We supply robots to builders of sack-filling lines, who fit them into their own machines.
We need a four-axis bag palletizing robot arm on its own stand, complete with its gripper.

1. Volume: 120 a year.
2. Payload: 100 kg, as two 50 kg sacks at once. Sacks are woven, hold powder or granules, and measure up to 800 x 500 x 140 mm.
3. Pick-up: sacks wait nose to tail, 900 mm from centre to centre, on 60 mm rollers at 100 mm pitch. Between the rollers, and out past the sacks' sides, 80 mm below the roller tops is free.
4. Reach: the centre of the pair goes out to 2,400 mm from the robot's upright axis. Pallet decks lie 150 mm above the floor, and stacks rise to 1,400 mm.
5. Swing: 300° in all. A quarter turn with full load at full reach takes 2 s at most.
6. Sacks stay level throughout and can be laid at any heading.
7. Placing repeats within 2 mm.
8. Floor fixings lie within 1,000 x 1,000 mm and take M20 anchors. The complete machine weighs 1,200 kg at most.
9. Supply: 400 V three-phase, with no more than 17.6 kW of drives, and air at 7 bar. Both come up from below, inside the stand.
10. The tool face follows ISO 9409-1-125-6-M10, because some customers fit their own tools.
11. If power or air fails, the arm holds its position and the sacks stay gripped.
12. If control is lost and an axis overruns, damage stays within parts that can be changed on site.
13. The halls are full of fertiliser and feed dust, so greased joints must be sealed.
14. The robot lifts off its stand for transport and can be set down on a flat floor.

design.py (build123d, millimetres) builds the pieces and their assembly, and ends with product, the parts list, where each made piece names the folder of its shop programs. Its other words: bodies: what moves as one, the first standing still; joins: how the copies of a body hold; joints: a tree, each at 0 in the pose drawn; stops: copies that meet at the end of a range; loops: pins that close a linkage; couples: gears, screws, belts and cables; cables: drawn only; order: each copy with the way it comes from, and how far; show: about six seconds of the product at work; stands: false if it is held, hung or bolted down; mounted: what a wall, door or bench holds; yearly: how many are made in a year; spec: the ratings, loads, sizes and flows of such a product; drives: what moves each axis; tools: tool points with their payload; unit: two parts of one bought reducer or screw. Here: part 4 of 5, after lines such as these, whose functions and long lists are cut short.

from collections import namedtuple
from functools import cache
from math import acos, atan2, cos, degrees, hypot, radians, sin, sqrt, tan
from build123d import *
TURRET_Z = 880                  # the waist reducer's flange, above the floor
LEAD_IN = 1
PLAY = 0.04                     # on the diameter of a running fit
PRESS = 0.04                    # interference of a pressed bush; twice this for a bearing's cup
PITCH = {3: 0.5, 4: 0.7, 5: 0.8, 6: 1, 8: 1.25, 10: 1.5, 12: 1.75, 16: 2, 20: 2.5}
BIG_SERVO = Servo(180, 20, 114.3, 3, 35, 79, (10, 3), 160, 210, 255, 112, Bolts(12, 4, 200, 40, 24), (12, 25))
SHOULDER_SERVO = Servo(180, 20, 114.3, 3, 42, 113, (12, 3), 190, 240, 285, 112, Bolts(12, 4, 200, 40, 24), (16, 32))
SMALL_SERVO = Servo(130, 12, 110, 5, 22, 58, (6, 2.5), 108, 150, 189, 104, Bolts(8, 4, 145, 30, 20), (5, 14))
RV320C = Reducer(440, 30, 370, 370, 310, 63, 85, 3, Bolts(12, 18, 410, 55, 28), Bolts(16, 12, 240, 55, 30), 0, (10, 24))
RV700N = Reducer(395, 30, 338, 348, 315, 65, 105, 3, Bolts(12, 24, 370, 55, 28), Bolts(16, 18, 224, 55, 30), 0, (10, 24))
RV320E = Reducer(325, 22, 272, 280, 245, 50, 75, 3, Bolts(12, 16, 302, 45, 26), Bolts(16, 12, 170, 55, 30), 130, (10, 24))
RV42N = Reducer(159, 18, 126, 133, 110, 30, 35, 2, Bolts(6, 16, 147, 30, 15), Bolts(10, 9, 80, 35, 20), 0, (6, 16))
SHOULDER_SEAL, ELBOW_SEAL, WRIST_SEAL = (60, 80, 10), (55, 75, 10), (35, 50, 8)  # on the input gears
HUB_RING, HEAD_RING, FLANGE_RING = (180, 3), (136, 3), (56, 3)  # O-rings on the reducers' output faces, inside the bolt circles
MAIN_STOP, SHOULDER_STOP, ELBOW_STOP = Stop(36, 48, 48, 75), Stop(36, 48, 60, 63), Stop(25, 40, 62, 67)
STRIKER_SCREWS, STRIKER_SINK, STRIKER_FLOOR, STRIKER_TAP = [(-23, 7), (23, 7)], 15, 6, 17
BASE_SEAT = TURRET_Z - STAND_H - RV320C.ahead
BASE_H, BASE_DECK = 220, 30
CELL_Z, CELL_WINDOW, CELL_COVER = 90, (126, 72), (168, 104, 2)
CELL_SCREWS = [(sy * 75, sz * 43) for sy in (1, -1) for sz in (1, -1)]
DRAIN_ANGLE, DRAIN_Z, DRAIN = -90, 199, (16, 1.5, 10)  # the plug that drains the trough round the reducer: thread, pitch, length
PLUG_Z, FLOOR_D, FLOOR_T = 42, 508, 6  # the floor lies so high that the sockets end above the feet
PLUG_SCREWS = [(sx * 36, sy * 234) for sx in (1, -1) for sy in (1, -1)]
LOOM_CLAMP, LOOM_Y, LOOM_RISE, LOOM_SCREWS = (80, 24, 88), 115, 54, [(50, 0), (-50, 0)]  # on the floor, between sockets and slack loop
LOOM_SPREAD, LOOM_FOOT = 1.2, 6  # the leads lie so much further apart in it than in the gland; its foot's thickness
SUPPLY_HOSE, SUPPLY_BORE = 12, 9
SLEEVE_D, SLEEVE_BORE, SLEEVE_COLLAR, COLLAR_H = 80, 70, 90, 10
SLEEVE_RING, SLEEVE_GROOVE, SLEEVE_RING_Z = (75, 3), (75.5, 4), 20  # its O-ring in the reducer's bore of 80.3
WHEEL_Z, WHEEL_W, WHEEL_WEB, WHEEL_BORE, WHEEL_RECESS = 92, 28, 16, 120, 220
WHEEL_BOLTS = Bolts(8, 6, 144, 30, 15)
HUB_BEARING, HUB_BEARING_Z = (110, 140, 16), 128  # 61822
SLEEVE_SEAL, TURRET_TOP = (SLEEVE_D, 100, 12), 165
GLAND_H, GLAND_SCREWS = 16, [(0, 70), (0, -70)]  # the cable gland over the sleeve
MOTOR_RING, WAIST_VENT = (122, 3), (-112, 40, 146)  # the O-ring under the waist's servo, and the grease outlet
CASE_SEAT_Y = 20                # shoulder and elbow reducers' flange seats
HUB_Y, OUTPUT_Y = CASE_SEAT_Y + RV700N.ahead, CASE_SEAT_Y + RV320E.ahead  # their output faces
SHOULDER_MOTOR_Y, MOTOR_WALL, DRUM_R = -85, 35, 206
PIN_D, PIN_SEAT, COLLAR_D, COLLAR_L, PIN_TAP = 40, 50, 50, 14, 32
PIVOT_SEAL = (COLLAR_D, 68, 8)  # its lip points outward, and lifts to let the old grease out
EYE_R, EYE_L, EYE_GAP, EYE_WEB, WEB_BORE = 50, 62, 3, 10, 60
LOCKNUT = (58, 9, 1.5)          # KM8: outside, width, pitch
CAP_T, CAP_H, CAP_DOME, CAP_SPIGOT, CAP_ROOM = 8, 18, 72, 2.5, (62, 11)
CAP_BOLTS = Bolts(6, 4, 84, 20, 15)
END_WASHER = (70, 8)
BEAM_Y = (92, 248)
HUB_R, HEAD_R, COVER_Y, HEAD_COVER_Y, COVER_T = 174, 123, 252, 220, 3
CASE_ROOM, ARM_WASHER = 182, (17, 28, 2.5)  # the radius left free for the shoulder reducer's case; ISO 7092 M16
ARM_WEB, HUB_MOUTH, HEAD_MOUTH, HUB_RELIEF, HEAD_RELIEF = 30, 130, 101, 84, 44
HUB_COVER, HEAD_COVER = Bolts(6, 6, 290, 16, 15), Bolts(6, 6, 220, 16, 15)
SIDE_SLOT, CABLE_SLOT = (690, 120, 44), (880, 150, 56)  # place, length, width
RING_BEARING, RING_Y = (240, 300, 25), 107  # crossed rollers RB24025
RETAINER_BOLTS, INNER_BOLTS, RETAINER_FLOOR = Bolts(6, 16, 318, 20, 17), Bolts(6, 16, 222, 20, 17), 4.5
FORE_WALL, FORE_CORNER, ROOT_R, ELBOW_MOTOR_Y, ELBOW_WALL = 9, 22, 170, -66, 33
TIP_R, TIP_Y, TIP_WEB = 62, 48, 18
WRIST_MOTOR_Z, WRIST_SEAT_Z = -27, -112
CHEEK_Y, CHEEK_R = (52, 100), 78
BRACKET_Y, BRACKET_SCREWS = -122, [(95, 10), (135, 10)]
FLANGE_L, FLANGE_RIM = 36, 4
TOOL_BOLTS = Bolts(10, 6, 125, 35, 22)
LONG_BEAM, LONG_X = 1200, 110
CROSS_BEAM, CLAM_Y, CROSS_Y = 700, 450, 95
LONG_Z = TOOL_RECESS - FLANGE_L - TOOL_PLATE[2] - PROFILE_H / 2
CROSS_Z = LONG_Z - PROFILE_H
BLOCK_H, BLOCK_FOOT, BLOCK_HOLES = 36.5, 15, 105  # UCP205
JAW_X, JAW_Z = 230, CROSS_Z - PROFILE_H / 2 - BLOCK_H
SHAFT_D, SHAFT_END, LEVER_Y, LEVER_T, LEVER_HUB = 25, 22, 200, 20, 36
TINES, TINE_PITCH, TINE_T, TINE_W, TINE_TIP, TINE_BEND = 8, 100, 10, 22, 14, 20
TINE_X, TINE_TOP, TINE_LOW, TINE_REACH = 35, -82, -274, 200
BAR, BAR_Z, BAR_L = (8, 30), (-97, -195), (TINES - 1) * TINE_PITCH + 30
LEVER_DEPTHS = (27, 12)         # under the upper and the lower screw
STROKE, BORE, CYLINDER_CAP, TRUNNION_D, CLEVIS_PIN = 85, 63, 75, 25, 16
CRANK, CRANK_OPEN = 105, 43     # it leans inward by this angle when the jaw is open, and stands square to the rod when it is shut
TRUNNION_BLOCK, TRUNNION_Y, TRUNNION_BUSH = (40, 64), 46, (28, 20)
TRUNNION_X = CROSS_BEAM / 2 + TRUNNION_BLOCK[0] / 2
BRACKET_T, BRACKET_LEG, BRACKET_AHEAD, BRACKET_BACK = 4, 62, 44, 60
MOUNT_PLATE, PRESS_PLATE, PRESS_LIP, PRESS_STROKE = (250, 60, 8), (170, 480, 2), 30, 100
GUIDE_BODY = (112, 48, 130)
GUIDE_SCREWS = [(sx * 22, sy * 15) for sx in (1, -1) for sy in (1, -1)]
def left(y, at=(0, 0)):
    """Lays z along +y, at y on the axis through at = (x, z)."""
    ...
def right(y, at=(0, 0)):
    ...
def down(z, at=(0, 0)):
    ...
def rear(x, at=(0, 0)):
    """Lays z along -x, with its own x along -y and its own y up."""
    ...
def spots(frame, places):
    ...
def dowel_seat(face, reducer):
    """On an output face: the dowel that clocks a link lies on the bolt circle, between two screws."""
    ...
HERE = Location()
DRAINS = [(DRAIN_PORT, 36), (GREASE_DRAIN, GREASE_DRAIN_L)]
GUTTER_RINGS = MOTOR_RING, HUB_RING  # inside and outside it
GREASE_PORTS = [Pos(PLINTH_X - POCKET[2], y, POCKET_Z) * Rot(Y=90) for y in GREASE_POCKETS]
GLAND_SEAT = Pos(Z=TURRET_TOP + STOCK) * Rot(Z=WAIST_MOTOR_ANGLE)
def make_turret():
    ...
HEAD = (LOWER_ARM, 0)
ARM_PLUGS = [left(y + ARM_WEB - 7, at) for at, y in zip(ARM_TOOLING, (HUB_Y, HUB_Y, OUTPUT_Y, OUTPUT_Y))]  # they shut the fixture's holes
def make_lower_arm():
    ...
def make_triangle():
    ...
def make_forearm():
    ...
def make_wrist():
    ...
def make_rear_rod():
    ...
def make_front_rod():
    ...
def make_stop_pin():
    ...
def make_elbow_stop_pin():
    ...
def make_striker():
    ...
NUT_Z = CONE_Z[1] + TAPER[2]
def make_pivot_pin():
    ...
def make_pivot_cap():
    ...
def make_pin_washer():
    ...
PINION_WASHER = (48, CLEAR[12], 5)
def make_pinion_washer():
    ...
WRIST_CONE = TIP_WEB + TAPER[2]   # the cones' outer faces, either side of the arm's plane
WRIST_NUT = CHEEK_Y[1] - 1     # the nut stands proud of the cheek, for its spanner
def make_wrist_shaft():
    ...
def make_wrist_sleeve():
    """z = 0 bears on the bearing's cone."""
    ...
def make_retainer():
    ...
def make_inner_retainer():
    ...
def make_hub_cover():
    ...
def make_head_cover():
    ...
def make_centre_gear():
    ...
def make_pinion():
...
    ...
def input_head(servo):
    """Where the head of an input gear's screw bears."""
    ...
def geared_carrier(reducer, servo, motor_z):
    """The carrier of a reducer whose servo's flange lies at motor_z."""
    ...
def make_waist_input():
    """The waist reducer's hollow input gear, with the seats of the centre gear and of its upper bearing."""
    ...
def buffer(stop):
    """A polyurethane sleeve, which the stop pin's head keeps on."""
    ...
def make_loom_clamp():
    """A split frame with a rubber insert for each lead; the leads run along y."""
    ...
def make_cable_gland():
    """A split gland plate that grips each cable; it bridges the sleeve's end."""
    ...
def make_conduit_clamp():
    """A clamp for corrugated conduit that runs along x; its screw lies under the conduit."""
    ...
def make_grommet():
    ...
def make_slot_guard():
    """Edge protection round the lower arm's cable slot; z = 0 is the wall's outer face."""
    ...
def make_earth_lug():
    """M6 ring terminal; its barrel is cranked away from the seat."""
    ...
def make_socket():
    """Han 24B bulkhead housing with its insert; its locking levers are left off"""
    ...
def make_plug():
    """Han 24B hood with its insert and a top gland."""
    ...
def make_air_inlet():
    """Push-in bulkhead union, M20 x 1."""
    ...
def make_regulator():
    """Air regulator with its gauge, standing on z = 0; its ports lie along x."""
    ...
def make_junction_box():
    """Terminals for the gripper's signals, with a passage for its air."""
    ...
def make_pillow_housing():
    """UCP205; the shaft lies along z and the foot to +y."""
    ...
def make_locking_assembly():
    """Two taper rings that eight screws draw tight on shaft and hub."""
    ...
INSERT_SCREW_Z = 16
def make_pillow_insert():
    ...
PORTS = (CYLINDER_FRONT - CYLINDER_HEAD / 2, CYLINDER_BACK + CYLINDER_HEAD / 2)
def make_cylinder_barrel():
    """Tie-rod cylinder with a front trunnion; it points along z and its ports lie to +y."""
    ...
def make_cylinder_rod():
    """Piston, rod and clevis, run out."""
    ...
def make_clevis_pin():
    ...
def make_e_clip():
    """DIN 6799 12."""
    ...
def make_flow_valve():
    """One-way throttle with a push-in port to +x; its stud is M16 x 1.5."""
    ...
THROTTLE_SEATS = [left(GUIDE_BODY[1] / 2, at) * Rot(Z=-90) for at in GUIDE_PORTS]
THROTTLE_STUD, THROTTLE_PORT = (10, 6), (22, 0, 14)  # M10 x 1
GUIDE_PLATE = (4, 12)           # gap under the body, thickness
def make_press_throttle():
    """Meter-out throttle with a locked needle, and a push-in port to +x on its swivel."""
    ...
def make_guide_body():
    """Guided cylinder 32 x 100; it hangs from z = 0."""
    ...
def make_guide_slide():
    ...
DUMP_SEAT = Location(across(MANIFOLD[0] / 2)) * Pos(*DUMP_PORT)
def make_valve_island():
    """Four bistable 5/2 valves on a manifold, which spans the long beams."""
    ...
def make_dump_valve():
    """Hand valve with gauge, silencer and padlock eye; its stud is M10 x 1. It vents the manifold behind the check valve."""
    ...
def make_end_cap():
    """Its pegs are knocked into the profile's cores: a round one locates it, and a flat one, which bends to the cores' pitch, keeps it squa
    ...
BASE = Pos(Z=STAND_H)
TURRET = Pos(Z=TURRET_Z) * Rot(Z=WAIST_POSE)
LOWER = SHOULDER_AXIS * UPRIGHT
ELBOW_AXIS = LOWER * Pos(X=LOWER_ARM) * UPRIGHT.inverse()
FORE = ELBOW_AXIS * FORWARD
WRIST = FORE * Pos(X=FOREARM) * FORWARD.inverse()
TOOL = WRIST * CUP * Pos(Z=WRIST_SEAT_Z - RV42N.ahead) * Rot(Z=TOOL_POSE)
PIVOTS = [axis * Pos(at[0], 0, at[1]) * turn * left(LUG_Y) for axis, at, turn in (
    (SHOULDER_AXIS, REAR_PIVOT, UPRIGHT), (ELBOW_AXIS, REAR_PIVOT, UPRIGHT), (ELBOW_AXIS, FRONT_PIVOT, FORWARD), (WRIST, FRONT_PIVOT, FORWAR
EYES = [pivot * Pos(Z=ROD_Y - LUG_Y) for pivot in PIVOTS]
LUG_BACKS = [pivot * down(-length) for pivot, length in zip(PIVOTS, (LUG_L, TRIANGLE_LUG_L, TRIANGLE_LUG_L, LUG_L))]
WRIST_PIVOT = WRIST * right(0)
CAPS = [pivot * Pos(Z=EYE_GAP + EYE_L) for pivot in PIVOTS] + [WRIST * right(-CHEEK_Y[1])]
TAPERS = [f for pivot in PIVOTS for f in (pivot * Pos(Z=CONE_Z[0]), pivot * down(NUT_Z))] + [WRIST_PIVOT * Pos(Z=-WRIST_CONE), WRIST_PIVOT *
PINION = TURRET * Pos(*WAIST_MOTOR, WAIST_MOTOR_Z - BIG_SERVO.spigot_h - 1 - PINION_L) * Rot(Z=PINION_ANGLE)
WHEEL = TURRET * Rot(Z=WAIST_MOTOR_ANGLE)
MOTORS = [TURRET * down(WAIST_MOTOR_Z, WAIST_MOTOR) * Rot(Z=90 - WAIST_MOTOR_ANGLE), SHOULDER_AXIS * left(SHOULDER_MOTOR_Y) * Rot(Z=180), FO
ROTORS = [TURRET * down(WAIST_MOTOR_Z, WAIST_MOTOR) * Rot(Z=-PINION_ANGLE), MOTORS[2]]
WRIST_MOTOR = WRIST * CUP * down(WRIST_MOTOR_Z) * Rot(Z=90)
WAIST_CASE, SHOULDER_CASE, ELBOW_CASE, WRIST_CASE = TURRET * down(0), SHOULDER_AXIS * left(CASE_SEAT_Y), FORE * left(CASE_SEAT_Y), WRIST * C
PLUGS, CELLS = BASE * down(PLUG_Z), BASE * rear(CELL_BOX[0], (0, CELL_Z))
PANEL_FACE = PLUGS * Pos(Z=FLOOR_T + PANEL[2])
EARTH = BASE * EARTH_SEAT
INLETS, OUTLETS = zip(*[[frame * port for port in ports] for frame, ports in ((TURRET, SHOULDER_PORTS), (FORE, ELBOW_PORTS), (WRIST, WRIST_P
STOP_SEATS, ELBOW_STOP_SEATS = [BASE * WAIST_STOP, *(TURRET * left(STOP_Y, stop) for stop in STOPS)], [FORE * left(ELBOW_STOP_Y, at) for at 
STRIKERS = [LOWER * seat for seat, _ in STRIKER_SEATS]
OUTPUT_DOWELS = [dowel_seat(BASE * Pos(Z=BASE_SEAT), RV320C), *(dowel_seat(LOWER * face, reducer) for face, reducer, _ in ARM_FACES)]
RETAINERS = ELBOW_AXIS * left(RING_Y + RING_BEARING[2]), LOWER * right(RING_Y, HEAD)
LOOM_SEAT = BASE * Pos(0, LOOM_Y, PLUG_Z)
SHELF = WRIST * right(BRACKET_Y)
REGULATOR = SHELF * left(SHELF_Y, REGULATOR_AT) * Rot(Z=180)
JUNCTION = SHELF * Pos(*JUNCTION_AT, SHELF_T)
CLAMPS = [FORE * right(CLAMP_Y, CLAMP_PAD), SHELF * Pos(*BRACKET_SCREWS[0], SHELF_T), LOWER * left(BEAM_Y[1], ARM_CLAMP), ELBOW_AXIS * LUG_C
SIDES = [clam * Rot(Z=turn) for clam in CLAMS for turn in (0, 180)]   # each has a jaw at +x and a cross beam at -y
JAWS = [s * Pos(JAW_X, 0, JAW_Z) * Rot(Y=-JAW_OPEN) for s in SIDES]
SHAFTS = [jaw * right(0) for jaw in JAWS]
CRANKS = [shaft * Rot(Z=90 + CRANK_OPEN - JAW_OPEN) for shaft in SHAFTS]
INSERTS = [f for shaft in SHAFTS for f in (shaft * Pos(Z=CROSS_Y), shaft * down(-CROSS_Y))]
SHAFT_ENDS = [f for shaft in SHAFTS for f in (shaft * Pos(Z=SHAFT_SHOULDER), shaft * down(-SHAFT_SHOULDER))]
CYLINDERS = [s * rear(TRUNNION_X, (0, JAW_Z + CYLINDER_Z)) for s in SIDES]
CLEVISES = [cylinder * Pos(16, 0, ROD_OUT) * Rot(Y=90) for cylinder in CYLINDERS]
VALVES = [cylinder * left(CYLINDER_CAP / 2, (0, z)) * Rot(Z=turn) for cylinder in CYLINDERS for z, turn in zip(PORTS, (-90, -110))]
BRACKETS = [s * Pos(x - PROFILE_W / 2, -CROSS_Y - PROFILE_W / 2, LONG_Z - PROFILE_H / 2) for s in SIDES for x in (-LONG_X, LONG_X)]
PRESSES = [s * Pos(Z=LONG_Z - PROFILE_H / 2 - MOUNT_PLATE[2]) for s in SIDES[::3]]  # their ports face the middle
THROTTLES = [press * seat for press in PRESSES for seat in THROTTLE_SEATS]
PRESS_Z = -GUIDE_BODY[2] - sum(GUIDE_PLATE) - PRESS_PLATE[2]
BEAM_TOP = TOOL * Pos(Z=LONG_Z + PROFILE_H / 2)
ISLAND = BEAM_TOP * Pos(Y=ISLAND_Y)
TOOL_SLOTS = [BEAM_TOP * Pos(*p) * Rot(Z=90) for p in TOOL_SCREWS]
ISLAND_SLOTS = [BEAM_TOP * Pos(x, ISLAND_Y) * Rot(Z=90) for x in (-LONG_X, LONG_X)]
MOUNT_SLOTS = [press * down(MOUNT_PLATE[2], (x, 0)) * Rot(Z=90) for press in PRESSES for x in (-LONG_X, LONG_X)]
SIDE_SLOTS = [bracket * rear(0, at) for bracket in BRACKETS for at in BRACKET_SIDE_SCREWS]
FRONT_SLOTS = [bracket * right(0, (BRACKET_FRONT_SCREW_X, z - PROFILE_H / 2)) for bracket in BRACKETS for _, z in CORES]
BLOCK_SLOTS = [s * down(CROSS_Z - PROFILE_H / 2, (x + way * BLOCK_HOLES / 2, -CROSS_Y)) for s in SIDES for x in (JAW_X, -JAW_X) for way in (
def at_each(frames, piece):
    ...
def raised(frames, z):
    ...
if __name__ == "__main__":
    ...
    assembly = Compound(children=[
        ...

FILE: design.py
        *at_each(raised([BASE * port for port, _ in DRAINS], -2), set_screw(DRAIN[2], DRAIN[0])),  # Drain plug
        BASE * Pos(Z=BASE_SEAT - 0.4 * GUTTER_RINGS[0][1]) * o_ring(*GUTTER_RINGS[0]),  # Inner gutter O-ring-1
        BASE * Pos(Z=BASE_SEAT - 0.4 * GUTTER_RINGS[1][1]) * o_ring(*GUTTER_RINGS[1]),  # Outer gutter O-ring-1
        EARTH * make_earth_lug(),  # Earth terminal-1
        EARTH * Pos(Z=1) * cap_screw(6, 10),  # Earth screw-1
        PLUGS * make_base_floor(),  # Base floor-1
        *at_each(spots(PLUGS * Pos(Z=FLOOR_T), PLUG_SCREWS), cap_screw(6, 16)),  # Floor screw
        LOOM_SEAT * make_loom_clamp(),  # Loom clamp-1
        *at_each(spots(LOOM_SEAT * Pos(Z=LOOM_FOOT), LOOM_SCREWS), cap_screw(6, 12)),  # Loom clamp screw
        PLUGS * Pos(Z=FLOOR_T) * make_connector_plate(),  # Connector plate-1
        *at_each(spots(PANEL_FACE, PANEL_SCREWS), cap_screw(6, 10)),  # Plate screw
        *at_each(spots(PANEL_FACE, SOCKETS), make_socket()),  # Base socket
        *at_each(spots(PANEL_FACE, SOCKETS), make_plug()),  # Base plug
        *at_each([s for socket in SOCKETS for s in spots(PANEL_FACE * Pos(*socket, 4), SOCKET_SCREWS)], cap_screw(4, 8)),  # Socket screw
        PANEL_FACE * Pos(*AIR_INLET) * make_air_inlet(),  # Air inlet-1
        CELLS * make_battery_cover(),  # Battery cover-1
        *at_each(spots(CELLS * Pos(Z=CELL_COVER[2]), CELL_SCREWS), cap_screw(6, 12)),  # Battery cover screw
        *at_each(spots(CELLS * down(CELL_COVER[2]), BOARD_SCREWS), ring(3, 4.2, STANDOFF_H)),  # Standoff
        CELLS * down(CELL_COVER[2] - STANDOFF_H) * make_battery_board(),  # Battery board-1
        *at_each(spots(CELLS * down(CELL_COVER[2] - STANDOFF_H - BOARD[2]), BOARD_SCREWS), cap_screw(3, 6)),  # Board screw
        *at_each(STOP_SEATS[:1] + raised(STOP_SEATS[1:], SHOULDER_STOP.out - MAIN_STOP.out), make_stop_pin()),  # Stop pin
        STOP_SEATS[0] * buffer(MAIN_STOP),  # Buffer-1
        *at_each(STOP_SEATS[1:], buffer(SHOULDER_STOP)),  # Shoulder buffer
        *at_each(raised(OUTPUT_DOWELS, -RV320C.dowel[1] / 2), dowel(*RV320C.dowel)),  # Output dowel

        WAIST_CASE * reducer_case(RV320C, hollow=True),  # Waist reducer case-1
        down(TURRET_Z) * reducer_carrier(RV320C, [(WHEEL_BORE + 0.1, 0.1), (SLEEVE_COLLAR, 45), (SLEEVE_D + 0.3, RV320C.ahead)], hollow=True),  # Waist reducer carrier-1
        WHEEL * make_waist_input(),  # Waist reducer input-1
        WAIST_CASE * Pos(Z=0.4 * RV320C.cord) * o_ring(*o_ring_size(RV320C)),  # Waist O-ring-1
        *screws(WAIST_CASE * Pos(Z=RV320C.flange), RV320C.case_bolts),  # Waist case screw
        *screws(BASE * down(BASE_SEAT - BASE_DECK), RV320C.output_bolts),  # Waist carrier screw
        BASE * Pos(Z=BASE_SEAT) * make_cable_sleeve(),  # Cable sleeve-1
        BASE * Pos(Z=BASE_SEAT + SLEEVE_RING_Z) * o_ring(*SLEEVE_RING),  # Sleeve O-ring-1
        WHEEL * Pos(Z=WHEEL_Z) * make_centre_gear(),  # Centre gear-1
        *screws(WHEEL * Pos(Z=WHEEL_Z + WHEEL_WEB), WHEEL_BOLTS),  # Gear screw
        TURRET * Pos(Z=HUB_BEARING_Z) * race(*HUB_BEARING, True),  # Gear bearing inner-1
        TURRET * Pos(Z=HUB_BEARING_Z) * race(*HUB_BEARING, False),  # Gear bearing outer-1
        TURRET * down(TURRET_TOP - 2) * lip_seal(*SLEEVE_SEAL),  # Sleeve seal-1
        PINION * make_pinion(),  # Waist pinion-1
        PINION * down(0) * make_pinion_washer(),  # Pinion washer-1
        PINION * down(-PINION_WASHER[2]) * cap_screw(12, 25),  # Pinion screw-1
        TURRET * make_turret(),  # Turret-1
        TURRET * Pos(GLAND_SEAT.position) * make_cable_gland(),  # Cable gland-1
        *at_each(spots(TURRET * GLAND_SEAT * Pos(Z=8), GLAND_SCREWS), cap_screw(6, 16)),  # Gland screw

        *at_each(MOTORS[::2], servo_stator(BIG_SERVO)),  # Servo stator
        *at_each(ROTORS, servo_rotor(BIG_SERVO)),  # Servo rotor
        *at_each(MOTORS[::2], servo_brake(BIG_SERVO)),  # Servo brake
        *at_each(MOTORS[::2], servo_encoder(BIG_SERVO)),  # Servo encoder
        *[s for motor in MOTORS for s in screws(motor * down(-BIG_SERVO.flange), BIG_SERVO.bolts)],  # Servo screw
        MOTORS[0] * Pos(Z=0.4 * MOTOR_RING[1]) * o_ring(*MOTOR_RING),  # Servo O-ring-1

        MOTORS[1] * servo_stator(SHOULDER_SERVO),  # Shoulder servo stator-1
        MOTORS[1] * servo_rotor(SHOULDER_SERVO),  # Shoulder servo rotor-1
        MOTORS[1] * servo_brake(SHOULDER_SERVO),  # Shoulder servo brake-1
        MOTORS[1] * servo_encoder(SHOULDER_SERVO),  # Shoulder servo encoder-1
        MOTORS[1] * Pos(Z=SHOULDER_SERVO.spigot_h + 4) * lip_seal(*SHOULDER_SEAL),  # Shoulder seal-1
        MOTORS[1] * Pos(Z=input_top(SHOULDER_SERVO)) * input_washer(SHOULDER_SERVO),  # Shoulder input washer-1
        MOTORS[1] * Pos(Z=input_head(SHOULDER_SERVO)) * cap_screw(16, 55),  # Shoulder input screw-1
        SHOULDER_CASE * reducer_case(RV700N),  # Shoulder reducer case-1
        LOWER * left(CASE_SEAT_Y) * geared_carrier(RV700N, SHOULDER_SERVO, SHOULDER_MOTOR_Y - CASE_SEAT_Y),  # Shoulder reducer carrier-1
        MOTORS[1] * input_gear(SHOULDER_SERVO),  # Shoulder reducer input-1
        SHOULDER_CASE * Pos(Z=0.4 * RV700N.cord) * o_ring(*o_ring_size(RV700N)),  # Shoulder O-ring-1
        *screws(SHOULDER_CASE * Pos(Z=RV700N.flange), RV700N.case_bolts),  # Shoulder case screw
        LOWER * make_lower_arm(),  # Lower arm-1
        LOWER * right(HUB_Y + 0.4 * HUB_RING[1]) * o_ring(*HUB_RING),  # Hub O-ring-1
        LOWER * right(OUTPUT_Y + 0.4 * HEAD_RING[1], HEAD) * o_ring(*HEAD_RING),  # Head O-ring-1
        *at_each(raised([LOWER * plug for plug in ARM_PLUGS], -0.5), set_screw(10, 8)),  # Arm plug
        LOWER * left(BEAM_Y[1], (CABLE_SLOT[0], 0)) * make_slot_guard(),  # Slot guard-1
        *at_each(STRIKERS, make_striker()),  # Striker
        *at_each([s for seat in raised(STRIKERS, STRIKER_FLOOR) for s in spots(seat, STRIKER_SCREWS)], cap_screw(8, 20)),  # Striker screw
        *at_each(spots(LOWER * left(HUB_Y + ARM_WEB), RV700N.output_bolts) + spots(LOWER * left(OUTPUT_Y + ARM_WEB, HEAD), RV320E.output_bolts), ring(*ARM_WASHER)),  # Arm washer
        *screws(LOWER * left(HUB_Y + ARM_WEB + ARM_WASHER[2]), RV700N.output_bolts),  # Hub screw
        LOWER * left(COVER_Y) * make_hub_cover(),  # Hub cover-1
        LOWER * left(COVER_Y) * make_grommet(),  # Grommet-1
        LOWER * left(HEAD_COVER_Y, HEAD) * make_head_cover(),  # Head cover-1
        *screws(LOWER * left(COVER_Y + COVER_T), HUB_COVER) + screws(LOWER * left(HEAD_COVER_Y + COVER_T, HEAD), HEAD_COVER),  # Cover screw

        ELBOW_CASE * reducer_case(RV320E),  # Elbow reducer case-1
        LOWER * left(CASE_SEAT_Y, HEAD) * geared_carrier(RV320E, BIG_SERVO, ELBOW_MOTOR_Y - CASE_SEAT_Y),  # Elbow reducer carrier-1
        MOTORS[2] * input_gear(BIG_SERVO),  # Elbow reducer input-1
        MOTORS[2] * Pos(Z=BIG_SERVO.spigot_h + 4) * lip_seal(*ELBOW_SEAL),  # Elbow seal-1
        MOTORS[2] * Pos(Z=input_top(BIG_SERVO)) * input_washer(BIG_SERVO),  # Elbow input washer-1
        MOTORS[2] * Pos(Z=input_head(BIG_SERVO)) * cap_screw(12, 50),  # Elbow input screw-1
        ELBOW_CASE * Pos(Z=0.4 * RV320E.cord) * o_ring(*o_ring_size(RV320E)),  # Elbow O-ring-1
        *screws(ELBOW_CASE * Pos(Z=RV320E.flange), RV320E.case_bolts),  # Elbow case screw
        *screws(LOWER * left(OUTPUT_Y + ARM_WEB + ARM_WASHER[2], HEAD), RV320E.output_bolts),  # Head screw
        ELBOW_AXIS * make_triangle(),  # Triangle-1
        ELBOW_AXIS * left(RING_Y) * race(*RING_BEARING, True),  # Triangle bearing inner-1
        ELBOW_AXIS * left(RING_Y) * race(*RING_BEARING, False),  # Triangle bearing outer-1
        RETAINERS[0] * make_retainer(),  # Bearing retainer-1
        RETAINERS[1] * make_inner_retainer(),  # Inner retainer-1
        *[s for frame, bolts in zip(raised(RETAINERS, RETAINER_FLOOR), (RETAINER_BOLTS, INNER_BOLTS)) for s in screws(frame, bolts)],  # Retainer screw
        *at_each(ELBOW_STOP_SEATS, make_elbow_stop_pin()),  # Elbow stop pin
        *at_each(ELBOW_STOP_SEATS, buffer(ELBOW_STOP)),  # Elbow buffer
        FORE * make_forearm(),  # Forearm-1

        EYES[0] * Rot(X=90) * make_rear_rod(),  # Rear rod-1
        EYES[2] * Rot(X=90) * make_front_rod(),  # Front rod-1
        *at_each(PIVOTS, make_pivot_pin()),  # Pivot pin
        *at_each(LUG_BACKS, make_pin_washer()),  # Pin washer
        *at_each(raised(LUG_BACKS[::3], END_WASHER[1]), cap_screw(16, 45)),  # Short pin screw
        *at_each(raised(LUG_BACKS[1:3], END_WASHER[1]), cap_screw(16, 70)),  # Long pin screw
        *at_each(TAPERS, make_cone()),  # Bearing cone
        *at_each(TAPERS, make_cup()),  # Bearing cup
        *at_each([mouth * down(LEAD_IN + PIVOT_SEAL[2]) for mouth in raised(PIVOTS, EYE_GAP) + [WRIST_PIVOT * Pos(Z=-TIP_Y), WRIST_PIVOT * down(TIP_Y)]], lip_seal(*PIVOT_SEAL)),  # Pivot seal
        *at_each(raised(PIVOTS, NUT_Z) + [WRIST_PIVOT * Pos(Z=WRIST_NUT)], make_locknut()),  # Locknut
        *at_each(CAPS, make_pivot_cap()),  # Pivot cap
        *[s for cap in CAPS + [WRIST * left(CHEEK_Y[1])] for s in screws(cap * Pos(Z=CAP_T), CAP_BOLTS)],  # Cap screw
        *at_each(raised(CAPS, CAP_H) + [TURRET * port for port in GREASE_PORTS] + list(INLETS), make_grease_nipple()),  # Grease nipple
        *at_each(raised([TURRET * Pos(*WAIST_VENT), *OUTLETS], -0.5), set_screw(6)),  # Grease plug

        WRIST * make_wrist(),  # Wrist housing-1
        WRIST_PIVOT * make_wrist_shaft(),  # Wrist shaft-1
        WRIST_PIVOT * Pos(Z=WRIST_CONE) * make_wrist_sleeve(),  # Wrist sleeve-1
        WRIST_MOTOR * servo_stator(SMALL_SERVO),  # Wrist servo stator-1
        WRIST_MOTOR * servo_rotor(SMALL_SERVO),  # Wrist servo rotor-1
        WRIST_MOTOR * servo_brake(SMALL_SERVO),  # Wrist servo brake-1
        WRIST_MOTOR * servo_encoder(SMALL_SERVO),  # Wrist servo encoder-1
        *screws(WRIST_MOTOR * down(-SMALL_SERVO.flange), SMALL_SERVO.bolts),  # Wrist servo screw
        WRIST_MOTOR * Pos(Z=SMALL_SERVO.spigot_h + 4) * lip_seal(*WRIST_SEAL),  # Wrist seal-1
        WRIST_MOTOR * input_gear(SMALL_SERVO),  # Wrist reducer input-1
        WRIST_MOTOR * Pos(Z=input_top(SMALL_SERVO)) * input_washer(SMALL_SERVO),  # Wrist input washer-1
        WRIST_MOTOR * Pos(Z=input_head(SMALL_SERVO)) * cap_screw(5, 25),  # Wrist input screw-1
        WRIST_CASE * reducer_case(RV42N),  # Wrist reducer case-1
        TOOL * down(RV42N.ahead) * geared_carrier(RV42N, SMALL_SERVO, WRIST_SEAT_Z - WRIST_MOTOR_Z),  # Wrist reducer carrier-1
        WRIST_CASE * Pos(Z=0.4 * RV42N.cord) * o_ring(*o_ring_size(RV42N)),  # Wrist O-ring-1
        *screws(WRIST_CASE * Pos(Z=RV42N.flange), RV42N.case_bolts),  # Wrist case screw
        TOOL * make_tool_flange(),  # Tool flange-1
        TOOL * Pos(Z=-0.4 * FLANGE_RING[1]) * o_ring(*FLANGE_RING),  # Flange O-ring-1
        dowel_seat(TOOL, RV42N) * Pos(Z=-RV42N.dowel[1] / 2) * dowel(*RV42N.dowel),  # Flange dowel-1
        TOOL * FLANGE_DRAIN * Pos(Z=-0.5) * set_screw(10, 8),  # Flange plug-1
        *screws(TOOL * down(-FLANGE_GRIP), RV42N.output_bolts),  # Flange screw
        SHELF * make_wrist_bracket(),  # Wrist bracket-1
        SHELF * Pos(*BRACKET_SCREWS[1], SHELF_T) * cap_screw(8, 16),  # Wrist bracket screw-1
        *at_each(CLAMPS, make_conduit_clamp()),  # Conduit clamp
        *at_each(raised(CLAMPS, 6), cap_screw(8, 20)),  # Clamp screw
        REGULATOR * make_regulator(),  # Air regulator-1
        *at_each(spots(REGULATOR * down(-SHELF_T), REGULATOR_SCREWS), cap_screw(5, 12)),  # Regulator screw
        JUNCTION * make_junction_box(),  # Junction box-1
        *at_each(spots(JUNCTION * Pos(Z=JUNCTION_FLOOR), JUNCTION_SCREWS), cap_screw(4, 25)),  # Junction screw

        BEAM_TOP * make_tool_plate(),  # Tool plate-1
        TOOL * Pos(*TOOL_DOWEL, -FLANGE_L - 12) * dowel(10, 24),  # Tool dowel-1
        *screws(BEAM_TOP * down(0), TOOL_BOLTS),  # Tool screw
        *at_each([TOOL * Pos(x, 0, LONG_Z) * Rot(Z=90) for x in (-LONG_X, LONG_X)], make_long_beam()),  # Long beam
        *at_each([TOOL * Rot(Z=turn) * left(LONG_BEAM / 2, (x, LONG_Z)) for turn in (0, 180) for x in (-LONG_X, LONG_X)], make_end_cap()),  # End cap
        *at_each([s * Pos(0, -CROSS_Y, CROSS_Z) for s in SIDES], make_cross_beam()),  # Cross beam
        *at_each(BRACKETS, make_beam_bracket()),  # Beam bracket
        *at_each(TOOL_SLOTS + ISLAND_SLOTS + MOUNT_SLOTS + SIDE_SLOTS + FRONT_SLOTS + BLOCK_SLOTS, make_t_nut()),  # T-nut
        *at_each(raised(TOOL_SLOTS, 12), cap_screw(8, 20)),  # Beam screw
        *at_each(raised(SIDE_SLOTS + FRONT_SLOTS + ISLAND_SLOTS, BRACKET_T), cap_screw(8, 12)),  # Bracket screw
        ISLAND * make_valve_island(),  # Valve island-1
        ISLAND * DUMP_SEAT * make_dump_valve(),  # Dump valve-1
        *at_each([s * right(y, (JAW_X, JAW_Z)) for s in SIDES for y in (-CROSS_Y, CROSS_Y)], make_pillow_housing()),  # Pillow block
        *at_each(INSERTS, make_pillow_insert()),  # Pillow insert
        *at_each([insert * right(-(SHAFT_D - PLAY) / 2 - 6, (0, INSERT_SCREW_Z)) for insert in INSERTS], set_screw(6)),  # Insert set screw
        *at_each(raised(BLOCK_SLOTS, BLOCK_FOOT), ring(8.4, 24, 2)),  # Block washer
        *at_each(raised(BLOCK_SLOTS, BLOCK_FOOT + 2), make_flange_screw()),  # Block screw
        *at_each(CRANKS, make_jaw_shaft()),  # Jaw shaft
        *at_each([crank * Pos(X=SHAFT_D / 2 - KEY_DEPTH) for crank in CRANKS], key_shape(CRANK_KEY, 7)),  # Crank key
        *at_each(raised(CRANKS, -CRANK_T / 2), make_jaw_crank()),  # Jaw crank
        *at_each(raised(CRANKS, -CRANK_HUB_L / 2), make_crank_hub()),  # Crank hub
        *at_each([crank * Pos(CRANK, 0, -CRANK_T / 2) for crank in CRANKS], ring(CLEVIS_PIN, CRANK_BUSH + PRESS, CRANK_T)),  # Crank bush
        *at_each([crank * rear(-(SHAFT_D - PLAY) / 2 - 12, (0, CRANK_SCREW_Z - CRANK_HUB_L / 2)) for crank in CRANKS], set_screw(12)),  # Crank set screw
        *at_each([shaft * Pos(Z=z - LEVER_T / 2) for shaft in SHAFTS for z in (LEVER_Y, -LEVER_Y)], make_jaw_lever()),  # Jaw lever
        *at_each(SHAFT_ENDS, make_locking_assembly()),  # Locking assembly

        *at_each([jaw * Pos(TINE_X + BAR[0] / 2, 0, z) for jaw in JAWS for z in BAR_Z], make_tine_bar()),  # Tine bar
        *at_each([jaw * Pos(Y=(k - (TINES - 1) / 2) * TINE_PITCH) for jaw in JAWS for k in range(TINES)], make_tine()),  # Tine
        *at_each([jaw * Pos(BAR_X + LEVER_DEPTHS[0], y, BAR_Z[0]) * Rot(Y=90) for jaw in JAWS for y in (-LEVER_Y, LEVER_Y)], cap_screw(8, 35)),  # Upper bar screw
        *at_each([jaw * Pos(BAR_X + LEVER_DEPTHS[1], y, BAR_Z[1]) * Rot(Y=90) for jaw in JAWS for y in (-LEVER_Y, LEVER_Y)], cap_screw(8, 20)),  # Lower bar screw
        *at_each([s * Pos(TRUNNION_X, 0, CROSS_Z) * Rot(Z=turn) * Pos(Y=TRUNNION_Y) for s in SIDES for turn in (0, 180)], make_trunnion_block()),  # Trunnion block
        *at_each([cylinder * Rot(Y=turn) * Pos(Z=TRUNNION_Y) for cylinder in CYLINDERS for turn in (-90, 90)], ring(TRUNNION_D, TRUNNION_BUSH[0] + PRESS, TRUNNION_BUSH[1])),  # Trunnion bush
        *at_each([s * Pos(TRUNNION_X + TRUNNION_BLOCK[0] / 2, y, CROSS_Z + z) * Rot(Y=90) for s in SIDES for y in (CROSS_Y, -CROSS_Y) for _, z in CORES], cap_screw(8, 60)),  # Trunnion screw
        *at_each(CYLINDERS, make_cylinder_barrel()),  # Jaw cylinder
        *at_each(CYLINDERS, make_cylinder_rod()),  # Jaw piston rod
        *at_each(CLEVISES, make_clevis_pin()),  # Clevis pin
        *at_each(raised(CLEVISES, -33.62), make_e_clip()),  # Clevis clip
        *at_each(VALVES, make_flow_valve()),  # Flow valve
        *at_each(PRESSES, make_press_mount()),  # Press mount
        *at_each(raised(MOUNT_SLOTS, MOUNT_PLATE[2]), cap_screw(8, 16)),  # Mount screw
        *at_each(PRESSES, make_guide_body()),  # Press cylinder
        *at_each(PRESSES, make_guide_slide()),  # Press slide
        *at_each(THROTTLES, make_press_throttle()),  # Press throttle
        *at_each([s for press in PRESSES for s in spots(press * Pos(Z=MOUNT_PLATE[2]), GUIDE_SCREWS)], cap_screw(8, 20)),  # Press cylinder screw
        *at_each(raised(PRESSES, PRESS_Z), make_press_plate()),  # Press plate
        *at_each([s for press in PRESSES for s in spots(press * down(PRESS_Z), GUIDE_SCREWS)], make_button_screw()),  # Press plate screw
    ])


def place(frame, *point):
    return [round(v, 3) for v in (frame * Pos(*point)).position]


def way(frame, *direction):
    return [round(v, 6) for v in (frame * Pos(*direction)).position - frame.position]


def of(name, *numbers):
    """Copies of a piece by their numbers."""
    return [f"{name}-{k}" for k in numbers]


def run(name, count, group=0):
    """So many copies of a piece in a row; group picks a later row of as many."""
    return of(name, *range(group * count + 1, (group + 1) * count + 1))


def one(*names):
    return [f"{name}-1" for name in names]


def made(folder, material, finish):
    return {"folder": folder, "material": material, "finish": finish}


def bought(name, finish, material, grams, *threads):
    return {"bought": name, "finish": finish, "material": material, "grams": grams, **({"threads": [t for some in threads for t in some]} if threads else {})}


def thread(frames, d, depth, male=False, pitch=None):
    return [{"male": male, "d": d, "pitch": pitch or PITCH[d], "from": place(f, 0, 0, 0), "to": place(f, 0, 0, -depth)} for f in frames]


def iso(d, length, finish="blackened steel"):
    return {"bought": f"ISO4762 M{d}x{length}", "finish": finish}


def output_threads(reducer):
    return thread(spots(Pos(Z=reducer.ahead), reducer.output_bolts), reducer.output_bolts.d, reducer.output_bolts.depth)


ORANGE, PALE, BLACK, ZINC, ALU = "#f08a1c paint", "#c3c5b4 paint", "#1d1f23 paint", "zinc steel", "aluminium"
IRON, S235, A356, AL6061, SS304, CRMO, C45 = "ductile iron", "mild steel S235", "aluminium A356", "aluminium 6061-T6", "stainless steel 304", "alloy steel 42CrMo4", "steel C45"
A356_TEMPER = "T6, 75 HB at least"  # the foundry solution-treats, quenches and ages these castings before any cut
BIG = "AC servo motor 400 V 4.4 kW 28.4 N m, 180 flange, with 24 V brake, absolute encoder and thermal protector"
STRONG = "AC servo motor 400 V 7.5 kW 48 N m, 180 flange, with 24 V brake, absolute encoder and thermal protector"
SMALL = "AC servo motor 400 V 1.3 kW 8.3 N m, 130 flange, with 24 V brake, absolute encoder and thermal protector"
WAIST_RV, SHOULDER_RV, ELBOW_RV, WRIST_RV = (f"cycloidal reducer {n}" for n in ("RV-320C, hollow, 35.61:1", "RV-700N, 203.52:1", "RV-320E, 185:1", "RV-42N, 81:1"))
CONNECTOR = "heavy-duty connector Han 24B with modular inserts, keyed and latched, with cable gland, 1000 V, 70 A contacts for drives 1 to 3 and 16 A for the rest"
JAW_CYLINDER, PRESS_CYLINDER = f"pneumatic tie-rod cylinder {BORE} x {STROKE} with trunnion, rod clevis, reed switches and an end lock for 2140 N", "guided pneumatic cylinder 32 x 100 with rubber end bumpers"

pieces = {
    "Stand top": made("stand_top", S235, PALE), "Stand leg": made("leg", S235, PALE), "Stand foot": made("stand_foot", S235, PALE),
    "Top cross rail": made("top_cross_rail", S235, PALE), "Low cross rail": made("low_cross_rail", S235, PALE),
    "Top side rail": made("top_side_rail", S235, PALE), "Low side rail": made("low_side_rail", S235, PALE),
    "Base": made("base", IRON, ORANGE), "Turret": made("turret", IRON, ORANGE), "Lower arm": made("lower_arm", A356, ORANGE),
    "Triangle": made("triangle", IRON, ORANGE), "Forearm": made("forearm", A356, ORANGE), "Wrist housing": made("wrist", A356, ORANGE),
    "Rear rod": made("rear_rod", A356, ORANGE), "Front rod": made("front_rod", A356, ORANGE),
    "Base floor": made("base_floor", S235, ORANGE), "Connector plate": made("connector_plate", S235, ORANGE), "Battery cover": made("battery_cover", S235, ORANGE), "Battery board": made("battery_board", "FR4", "green"),
    "Cable sleeve": made("cable_sleeve", S235, "blackened steel"),
    "Centre gear": made("centre_gear", "case-hardening steel 16MnCr5", "steel"), "Waist pinion": made("pinion", "case-hardening steel 16MnCr5", "steel"),
    "Pinion washer": made("pinion_washer", C45, "blackened steel"), "Hub cover": made("hub_cover", S235, ORANGE), "Head cover": made("head_cover", S235, ORANGE),
    "Bearing retainer": made("retainer", S235, ORANGE), "Inner retainer": made("inner_retainer", S235, "blackened steel"),
    "Stop pin": made("stop_pin", CRMO, "blackened steel"), "Elbow stop pin": made("elbow_stop_pin", CRMO, "blackened steel"), "Striker": made("striker", CRMO, ORANGE),
    "Pivot pin": {**made("pivot_pin", CRMO, "steel"), "threads": thread([Pos(Z=NUT_Z + LOCKNUT[1] + 2)], PIN_D, LOCKNUT[1] + 2, True, LOCKNUT[2])},
    "Wrist shaft": {**made("wrist_shaft", CRMO, ORANGE), "threads": thread([Pos(Z=WRIST_NUT + LOCKNUT[1] + 2)], PIN_D, LOCKNUT[1] + 2, True, LOCKNUT[2])},
    "Pin washer": made("pin_washer", C45, ORANGE), "Pivot cap": made("pivot_cap", C45, ORANGE), "Wrist sleeve": made("wrist_sleeve", CRMO, "steel"),
    "Tool flange": made("tool_flange", C45, "blackened steel"), "Wrist bracket": made("wrist_bracket", S235, BLACK),
    "Tool plate": made("tool_plate", AL6061, BLACK), "Long beam": made("long_beam", "aluminium 6063-T6", ALU), "Cross beam": made("cross_beam", "aluminium 6063-T6", ALU),
    "Beam bracket": made("beam_bracket", S235, BLACK), "Trunnion block": made("trunnion_block", AL6061, ALU),
    "Jaw shaft": made("jaw_shaft", C45, "blackened steel"), "Jaw crank": made("jaw_crank", S235, ZINC), "Crank hub": made("crank_hub", S235, ZINC),
    "Jaw lever": made("jaw_lever", "aluminium 7075-T6", ALU),  # for the locking assembly's pressure in its hub
    "Tine": made("tine", SS304, "stainless steel"), "Tine bar": made("tine_bar", SS304, "stainless steel"),
    "Press mount": made("press_mount", AL6061, ALU), "Press plate": made("press_plate", SS304, "stainless steel"),

    "Servo stator": bought(BIG, BLACK, "steel", 13500), "Servo brake": bought(BIG, BLACK, "steel", 4000), "Servo encoder": bought(BIG, "black plastic", "aluminium", 500),
    "Servo rotor": bought(BIG, "steel", "steel", 5500, thread([Pos(Z=BIG_SERVO.shaft_l)], *BIG_SERVO.end_tap)),
    "Shoulder servo stator": bought(STRONG, BLACK, "steel", 19500), "Shoulder servo brake": bought(STRONG, BLACK, "steel", 5000), "Shoulder servo encoder": bought(STRONG, "black plastic", "aluminium", 500),
    "Shoulder servo rotor": bought(STRONG, "steel", "steel", 9000, thread([Pos(Z=SHOULDER_SERVO.shaft_l)], *SHOULDER_SERVO.end_tap)),
    "Wrist servo stator": bought(SMALL, BLACK, "steel", 5200), "Wrist servo brake": bought(SMALL, BLACK, "steel", 1600), "Wrist servo encoder": bought(SMALL, "black plastic", "aluminium", 400),
    "Wrist servo rotor": bought(SMALL, "steel", "steel", 1800, thread([Pos(Z=SMALL_SERVO.shaft_l)], *SMALL_SERVO.end_tap)),
    "Waist reducer case": bought(WAIST_RV, "steel", "steel", 29000), "Waist reducer carrier": bought(WAIST_RV, "steel", "steel", 45000, output_threads(RV320C)),
    "Waist reducer input": bought(WAIST_RV, "steel", "steel", 5500, thread(spots(Pos(Z=WHEEL_Z), WHEEL_BOLTS), 8, 16)),
    "Shoulder reducer case": bought(SHOULDER_RV, ORANGE, "steel", 19800), "Shoulder reducer carrier": bought(SHOULDER_RV, "steel", "steel", 80700, output_threads(RV700N)),
    "Shoulder reducer input": bought(SHOULDER_RV, "steel", "steel", 1500),
    "Elbow reducer case": bought(ELBOW_RV, ORANGE, "steel", 13000), "Elbow reducer carrier": bought(ELBOW_RV, "steel", "steel", 30300, output_threads(RV320E)),
    "Elbow reducer input": bought(ELBOW_RV, "steel", "steel", 1000),
    "Wrist reducer case": bought(WRIST_RV, ORANGE, "steel", 2200), "Wrist reducer carrier": bought(WRIST_RV, "steel", "steel", 3850, output_threads(RV42N)),
    "Wrist reducer input": bought(WRIST_RV, "steel", "steel", 250),
    "Gear bearing inner": bought("ball bearing 61822, 110 x 140 x 16", "steel", "steel", 280), "Gear bearing outer": bought("ball bearing 61822, 110 x 140 x 16", "steel", "steel", 220),
    "Triangle bearing inner": bought("sealed crossed roller bearing RB24025UU, 240 x 300 x 25", "steel", "steel", 2300), "Triangle bearing outer": bought("sealed crossed roller bearing RB24025UU, 240 x 300 x 25", "steel", "steel", 2200),
    "Bearing cone": bought("tapered roller bearing 32008, 40 x 68 x 19", "steel", "steel", 180), "Bearing cup": bought("tapered roller bearing 32008, 40 x 68 x 19", "steel", "steel", 90),
    "Locknut": bought("bearing locknut KM8, self-locking", "steel", "steel", 85, thread([Pos(Z=LOCKNUT[1])], PIN_D, LOCKNUT[1], False, LOCKNUT[2])),
    **{name: bought("shaft seal {} x {} x {}".format(*size), "black rubber", "rubber NBR", grams) for name, size, grams in (
        ("Sleeve seal", SLEEVE_SEAL, 45), ("Shoulder seal", SHOULDER_SEAL, 30), ("Elbow seal", ELBOW_SEAL, 28), ("Pivot seal", PIVOT_SEAL, 20), ("Wrist seal", WRIST_SEAL, 12))},
    **{f"{name} O-ring": {"bought": "ORING {}x{}".format(*size), "material": "rubber NBR"} for name, size in (
        ("Waist", o_ring_size(RV320C)), ("Shoulder", o_ring_size(RV700N)), ("Elbow", o_ring_size(RV320E)), ("Wrist", o_ring_size(RV42N)), ("Sleeve", SLEEVE_RING), ("Servo", MOTOR_RING),
        ("Hub", HUB_RING), ("Head", HEAD_RING), ("Flange", FLANGE_RING), *zip(("Inner gutter", "Outer gutter"), GUTTER_RINGS))},
    **{f"{name} input washer": bought(f"bonded sealing washer M{size.end_tap[0]}", ZINC, "steel", grams) for name, size, grams in (("Shoulder", SHOULDER_SERVO, 3), ("Elbow", BIG_SERVO, 2), ("Wrist", SMALL_SERVO, 0.3))},
    "Grease plug": bought("taper screw plug M6 with hexagon socket", ZINC, "steel", 1, thread([HERE], 6, 6, True)),
    **{name: bought("taper screw plug M8 with hexagon socket", ZINC, "steel", 3, thread([HERE], 8, 10, True)) for name in ("Arm plug", "Flange plug")},
    "Drain plug": bought("taper screw plug M16 x 1.5 with hexagon socket", "blackened steel", "steel", 12, thread([HERE], DRAIN[0], DRAIN[2], True, DRAIN[1])),
    "Earth terminal": bought("ring terminal M6 for 10 mm2", "tin", "copper", 3),
    **{name: bought(f"polyurethane buffer sleeve {stop.buffer} x {stop.d}, 90 Shore A", "#d98a1e plastic", "TPU", grams) for name, stop, grams in (("Buffer", MAIN_STOP, 42), ("Shoulder buffer", SHOULDER_STOP, 53), ("Elbow buffer", ELBOW_STOP, 53))},
    "Grease nipple": bought("grease nipple DIN 71412 M6", ZINC, "steel", 3, thread([HERE], 6, 5.5, True)),
    "Base socket": bought(CONNECTOR, "grey paint", "aluminium", 380), "Base plug": bought(CONNECTOR, "grey paint", "aluminium", 480),
    "Air inlet": bought(f"push-in bulkhead union for {SUPPLY_HOSE} mm tube", "nickel", "brass", 45, thread([HERE], 20, 18, True, 1)),
    "Grommet": bought("cable grommet 80 x 70", "black rubber", "rubber EPDM", 18), "Slot guard": bought("edge protection profile for a 14 mm wall", "black rubber", "rubber EPDM", 35),
    "Loom clamp": bought("split multiple cable clamp with strain relief inserts", "black plastic", "PA6", 170), "End cap": bought("end cap for 30 x 60 profile", "black plastic", "PA6", 9),
    "Cable gland": bought("split multiple cable gland with strain relief clamp", "black plastic", "PA6", 160),
    "Conduit clamp": bought("conduit clamp NW36", "black plastic", "PA6", 60),
    "Air regulator": bought("air regulator G3/8 with gauge, 10 bar", ALU, "aluminium", 260, thread(spots(down(0), REGULATOR_SCREWS), 5, 12)),
    "Junction box": bought("terminal box for 24 V signals, with cable glands and an air union", "black plastic", "PA6", 220),
    "Valve island": bought("valve island, four bistable 5/2 solenoid valves 24 V 1 W, with twin outlets, silencers and a check valve at its inlet", "light grey plastic", "aluminium", 1100, thread([DUMP_SEAT], 10, 10, False, 1)),
    "Dump valve": bought("lockable hand exhaust valve with gauge and silencer, 10 bar", "nickel", "brass", 140, thread([HERE], 10, 7, True, 1)),
    "Pillow block": bought("pillow block bearing UCP205", "#1c2630 paint", "cast iron", 600), "Pillow insert": bought("pillow block bearing UCP205", "steel", "steel", 200, thread([right(-18.5, (0, INSERT_SCREW_Z))], 6, 6)),
    "Jaw cylinder": bought(JAW_CYLINDER, ALU, "aluminium", 1500, thread([left(CYLINDER_CAP / 2, (0, z)) for z in PORTS], 16, 12, False, 1.5)), "Jaw piston rod": bought(JAW_CYLINDER, "chrome", "steel", 850),
    "Flow valve": bought("one-way flow control valve for 10 mm tube", "black plastic", "PBT-GF30", 55, thread([HERE], 16, 9, True, 1.5)),
    "Press cylinder": bought(PRESS_CYLINDER, ALU, "aluminium", 1500, thread(spots(HERE, GUIDE_SCREWS), 8, 16), thread(THROTTLE_SEATS, THROTTLE_STUD[0], THROTTLE_STUD[1] + 2, False, 1)),
    "Press throttle": bought("one-way flow control valve, meter-out, for 6 mm tube, 0 to 200 l/min", "black plastic", "PBT-GF30", 18, thread([HERE], *THROTTLE_STUD, True, 1)),
    "Press slide": bought(PRESS_CYLINDER, "chrome", "steel", 1100, thread(spots(down(-GUIDE_BODY[2] - sum(GUIDE_PLATE)), GUIDE_SCREWS), 8, GUIDE_PLATE[1])),
    "Clevis pin": bought("clevis pin 16 x 37, grooved", ZINC, "steel", 65), "Clevis clip": {"bought": "DIN6799 12"},
    "Crank bush": bought("wrapped plain bush 16 x 18 x 15", "bronze", "bronze", 6), "Trunnion bush": bought("wrapped plain bush 25 x 28 x 20", "bronze", "bronze", 20),
    "Locking assembly": bought("keyless locking assembly 22 x 47, clamp for 270 N m", "blackened steel", "steel", 220), "Crank key": bought("parallel key DIN 6885 8 x 7 x 40", "steel", "steel", 17),
    "T-nut": bought("sliding T-nut M8, slot 8", ZINC, "steel", 10, thread([Pos(Z=-0.5)], 8, 7.4)),
    "Base bolt": {"bought": "ISO4017 M20x55", "finish": ZINC}, "Base washer": {"bought": "ISO7089 M20"},
    "Block screw": bought("hexagon flange screw DIN 6921 M8 x 25", ZINC, "steel", 16, thread([HERE], 8, 25, True)),
    "Block washer": bought("large washer ISO 7093 M8", ZINC, "steel", 6), "Arm washer": bought("hardened washer ISO 7092 M16", "blackened steel", "steel", 8),
    "Diamond pin": bought("shouldered diamond locating pin 12 g6, shank 10 p6 x 20, hardened and ground", "steel", "steel", 28),
    "Output dowel": {"bought": "ISO2338 {}x{}".format(*RV320C.dowel)}, "Flange dowel": {"bought": "ISO2338 {}x{}".format(*RV42N.dowel)},
    "Base dowel": {"bought": "ISO2338 12x50"}, "Tool dowel": {"bought": "ISO2338 10x24"}, "Standoff": {"bought": f"STANDOFF M3x{STANDOFF_H}"},
    "Insert set screw": {"bought": "ISO4026 M6x6"}, "Crank set screw": {"bought": "ISO4026 M6x12"}, "Press plate screw": {"bought": "ISO7380 M8x12"},
    # Cap screws are class 12.9 on the reducers and 8.8 elsewhere; all but the earth screw are set with medium threadlocker.
    **{name: iso(bolts.d, bolts.length) for name, bolts in {
        "Waist case screw": RV320C.case_bolts, "Waist carrier screw": RV320C.output_bolts, "Gear screw": WHEEL_BOLTS, "Servo screw": BIG_SERVO.bolts,
        "Shoulder case screw": RV700N.case_bolts, "Hub screw": RV700N.output_bolts, "Cover screw": HUB_COVER, "Elbow case screw": RV320E.case_bolts,
        "Head screw": RV320E.output_bolts, "Retainer screw": RETAINER_BOLTS, "Cap screw": CAP_BOLTS, "Wrist servo screw": SMALL_SERVO.bolts,
        "Wrist case screw": RV42N.case_bolts, "Flange screw": RV42N.output_bolts, "Tool screw": TOOL_BOLTS}.items()},
    "Floor screw": iso(6, 16), "Plate screw": iso(6, 10), "Earth screw": iso(6, 10, ZINC), "Gland screw": iso(6, 16), "Socket screw": iso(4, 8), "Battery cover screw": iso(6, 12), "Board screw": iso(3, 6), "Loom clamp screw": iso(6, 12),
    "Pinion screw": iso(12, 25), "Shoulder input screw": iso(16, 55), "Elbow input screw": iso(12, 50), "Short pin screw": iso(16, 45), "Long pin screw": iso(16, 70), "Wrist input screw": iso(5, 25),
    "Wrist bracket screw": iso(8, 16), "Clamp screw": iso(8, 20), "Striker screw": iso(8, 20), "Regulator screw": iso(5, 12), "Junction screw": iso(4, 25),
    "Beam screw": iso(8, 20, ZINC), "Bracket screw": iso(8, 12, ZINC), "Upper bar screw": iso(8, 35),
    "Lower bar screw": iso(8, 20), "Trunnion screw": iso(8, 60), "Mount screw": iso(8, 16, ZINC), "Press cylinder screw": iso(8, 20, ZINC),
}


def servo(k):
    """The fixed parts of the waist's (1) or the elbow's (2) servo."""
    return [f"Servo {part}-{k}" for part in ("stator", "brake", "encoder")]


SHOULDER_MOTOR_CASE, WRIST_SERVO = (one(f"{name} servo stator", f"{name} servo brake", f"{name} servo encoder") for name in ("Shoulder", "Wrist"))
PIN_SCREWS = ["Short pin screw-1", "Long pin screw-1", "Long pin screw-2", "Short pin screw-2"]


def on_lug(k):
    """What stays with the lug at rod pivot k."""
    return [f"{name}-{k + 1}" for name in ("Pivot pin", "Pin washer", "Locknut")] + run("Bearing cone", 2, k) + [PIN_SCREWS[k]]


def in_eye(k):
    return [f"{name}-{k + 1}" for name in ("Pivot seal", "Pivot cap", "Grease nipple")] + run("Bearing cup", 2, k) + run("Cap screw", 4, k)


def each(k, **counts):
    """The k-th row of each of several pieces."""
    return [copy for name, count in counts.items() for copy in run(name.replace("_", " "), count, k)]


bodies = {
    "ground": one("Stand top", "Base"),
    "turret": one("Turret", "Waist reducer case", "Waist O-ring", "Gear bearing outer", "Sleeve seal", "Shoulder reducer case", "Shoulder O-ring", "Shoulder seal", "Servo O-ring", "Cable gland") + servo(1) + SHOULDER_MOTOR_CASE
    + each(0, Waist_case_screw=18, Shoulder_case_screw=24, Servo_screw=8, Gland_screw=2, Grease_plug=2, Shoulder_buffer=2) + of("Stop pin", 2, 3) + of("Grease nipple", 6, 7, 8) + on_lug(0),
    "centre gear": one("Centre gear", "Waist reducer input", "Gear bearing inner") + run("Gear screw", 6),
    "waist rotor": one("Servo rotor", "Waist pinion", "Pinion washer", "Pinion screw"),
    "lower arm": one("Lower arm", "Shoulder reducer carrier", "Elbow reducer carrier", "Hub cover", "Head cover", "Grommet", "Triangle bearing inner", "Inner retainer", "Hub O-ring", "Head O-ring", "Slot guard")
    + each(0, Arm_washer=30, Hub_screw=18, Head_screw=12, Cover_screw=12, Arm_plug=4, Striker=3, Striker_screw=6) + of("Output dowel", 2, 3) + run("Retainer screw", 16, 1) + each(2, Conduit_clamp=1, Clamp_screw=1),
    "shoulder rotor": one("Shoulder servo rotor", "Shoulder reducer input", "Shoulder input washer", "Shoulder input screw"),
    "forearm": one("Forearm", "Elbow reducer case", "Elbow O-ring", "Elbow seal", "Conduit clamp", "Clamp screw") + each(0, Elbow_stop_pin=2, Elbow_buffer=2) + servo(2) + run("Servo screw", 4, 2) + run("Elbow case screw", 16)
    + ["Grease nipple-9", "Grease plug-3"] + of("Bearing cup", 9, 10) + of("Pivot seal", 5, 6),
    "elbow rotor": ["Servo rotor-2"] + one("Elbow reducer input", "Elbow input washer", "Elbow input screw"),
    "triangle": one("Triangle", "Triangle bearing outer", "Bearing retainer") + run("Retainer screw", 16) + on_lug(1) + on_lug(2) + each(3, Conduit_clamp=1, Clamp_screw=1),
    "rear rod": one("Rear rod") + in_eye(0) + in_eye(1),
    "front rod": one("Front rod") + in_eye(2) + in_eye(3),
    "wrist": one("Wrist housing", "Wrist shaft", "Wrist sleeve", "Wrist seal", "Wrist reducer case", "Wrist O-ring", "Wrist bracket", "Wrist bracket screw", "Air regulator", "Junction box") + WRIST_SERVO + on_lug(3)
    + each(0, Wrist_servo_screw=4, Wrist_case_screw=16, Regulator_screw=2, Junction_screw=2) + ["Grease nipple-10", "Grease plug-4"]
    + each(4, Bearing_cone=2, Locknut=1, Pivot_cap=1, Grease_nipple=1) + run("Cap screw", 8, 2) + each(1, Conduit_clamp=1, Clamp_screw=1),
    "wrist rotor": one("Wrist servo rotor", "Wrist reducer input", "Wrist input washer", "Wrist input screw"),
    "gripper": one("Wrist reducer carrier", "Tool flange", "Flange O-ring", "Flange dowel", "Flange plug", "Tool plate", "Tool dowel", "Valve island", "Dump valve") + run("T-nut", 62) + each(
        0, End_cap=4, Flange_screw=9, Tool_screw=6, Long_beam=2, Cross_beam=4, Beam_bracket=8, Beam_screw=8, Bracket_screw=34, Pillow_block=8, Block_washer=16, Block_screw=16,
        Trunnion_block=8, Trunnion_bush=8, Trunnion_screw=16, Press_mount=2, Mount_screw=4, Press_cylinder=2, Press_throttle=4, Press_cylinder_screw=8),
    **{f"jaw {k + 1}": each(k, Jaw_shaft=1, Pillow_insert=2, Insert_set_screw=2, Crank_key=1, Jaw_crank=1, Crank_hub=1, Crank_bush=1, Crank_set_screw=1, Jaw_lever=2, Locking_assembly=2,
                            Tine_bar=2, Tine=TINES, Upper_bar_screw=2, Lower_bar_screw=2) for k in range(4)},
    **{f"cylinder {k + 1}": each(k, Jaw_cylinder=1, Flow_valve=2) for k in range(4)},
    **{f"piston {k + 1}": each(k, Jaw_piston_rod=1, Clevis_pin=1, Clevis_clip=1) for k in range(4)},
    **{f"press {k + 1}": each(k, Press_slide=1, Press_plate=1, Press_plate_screw=4) for k in range(2)},
}


def joint(name, on, moves, frame, span=None, kind="hinge", **more):
    """A joint along the z axis of a frame."""
    return {"name": name, "type": kind, "on": on, "moves": moves, "at": place(frame, 0, 0, 0), "axis": way(frame, 0, 0, 1), **({"range": span} if span else {}), **more}
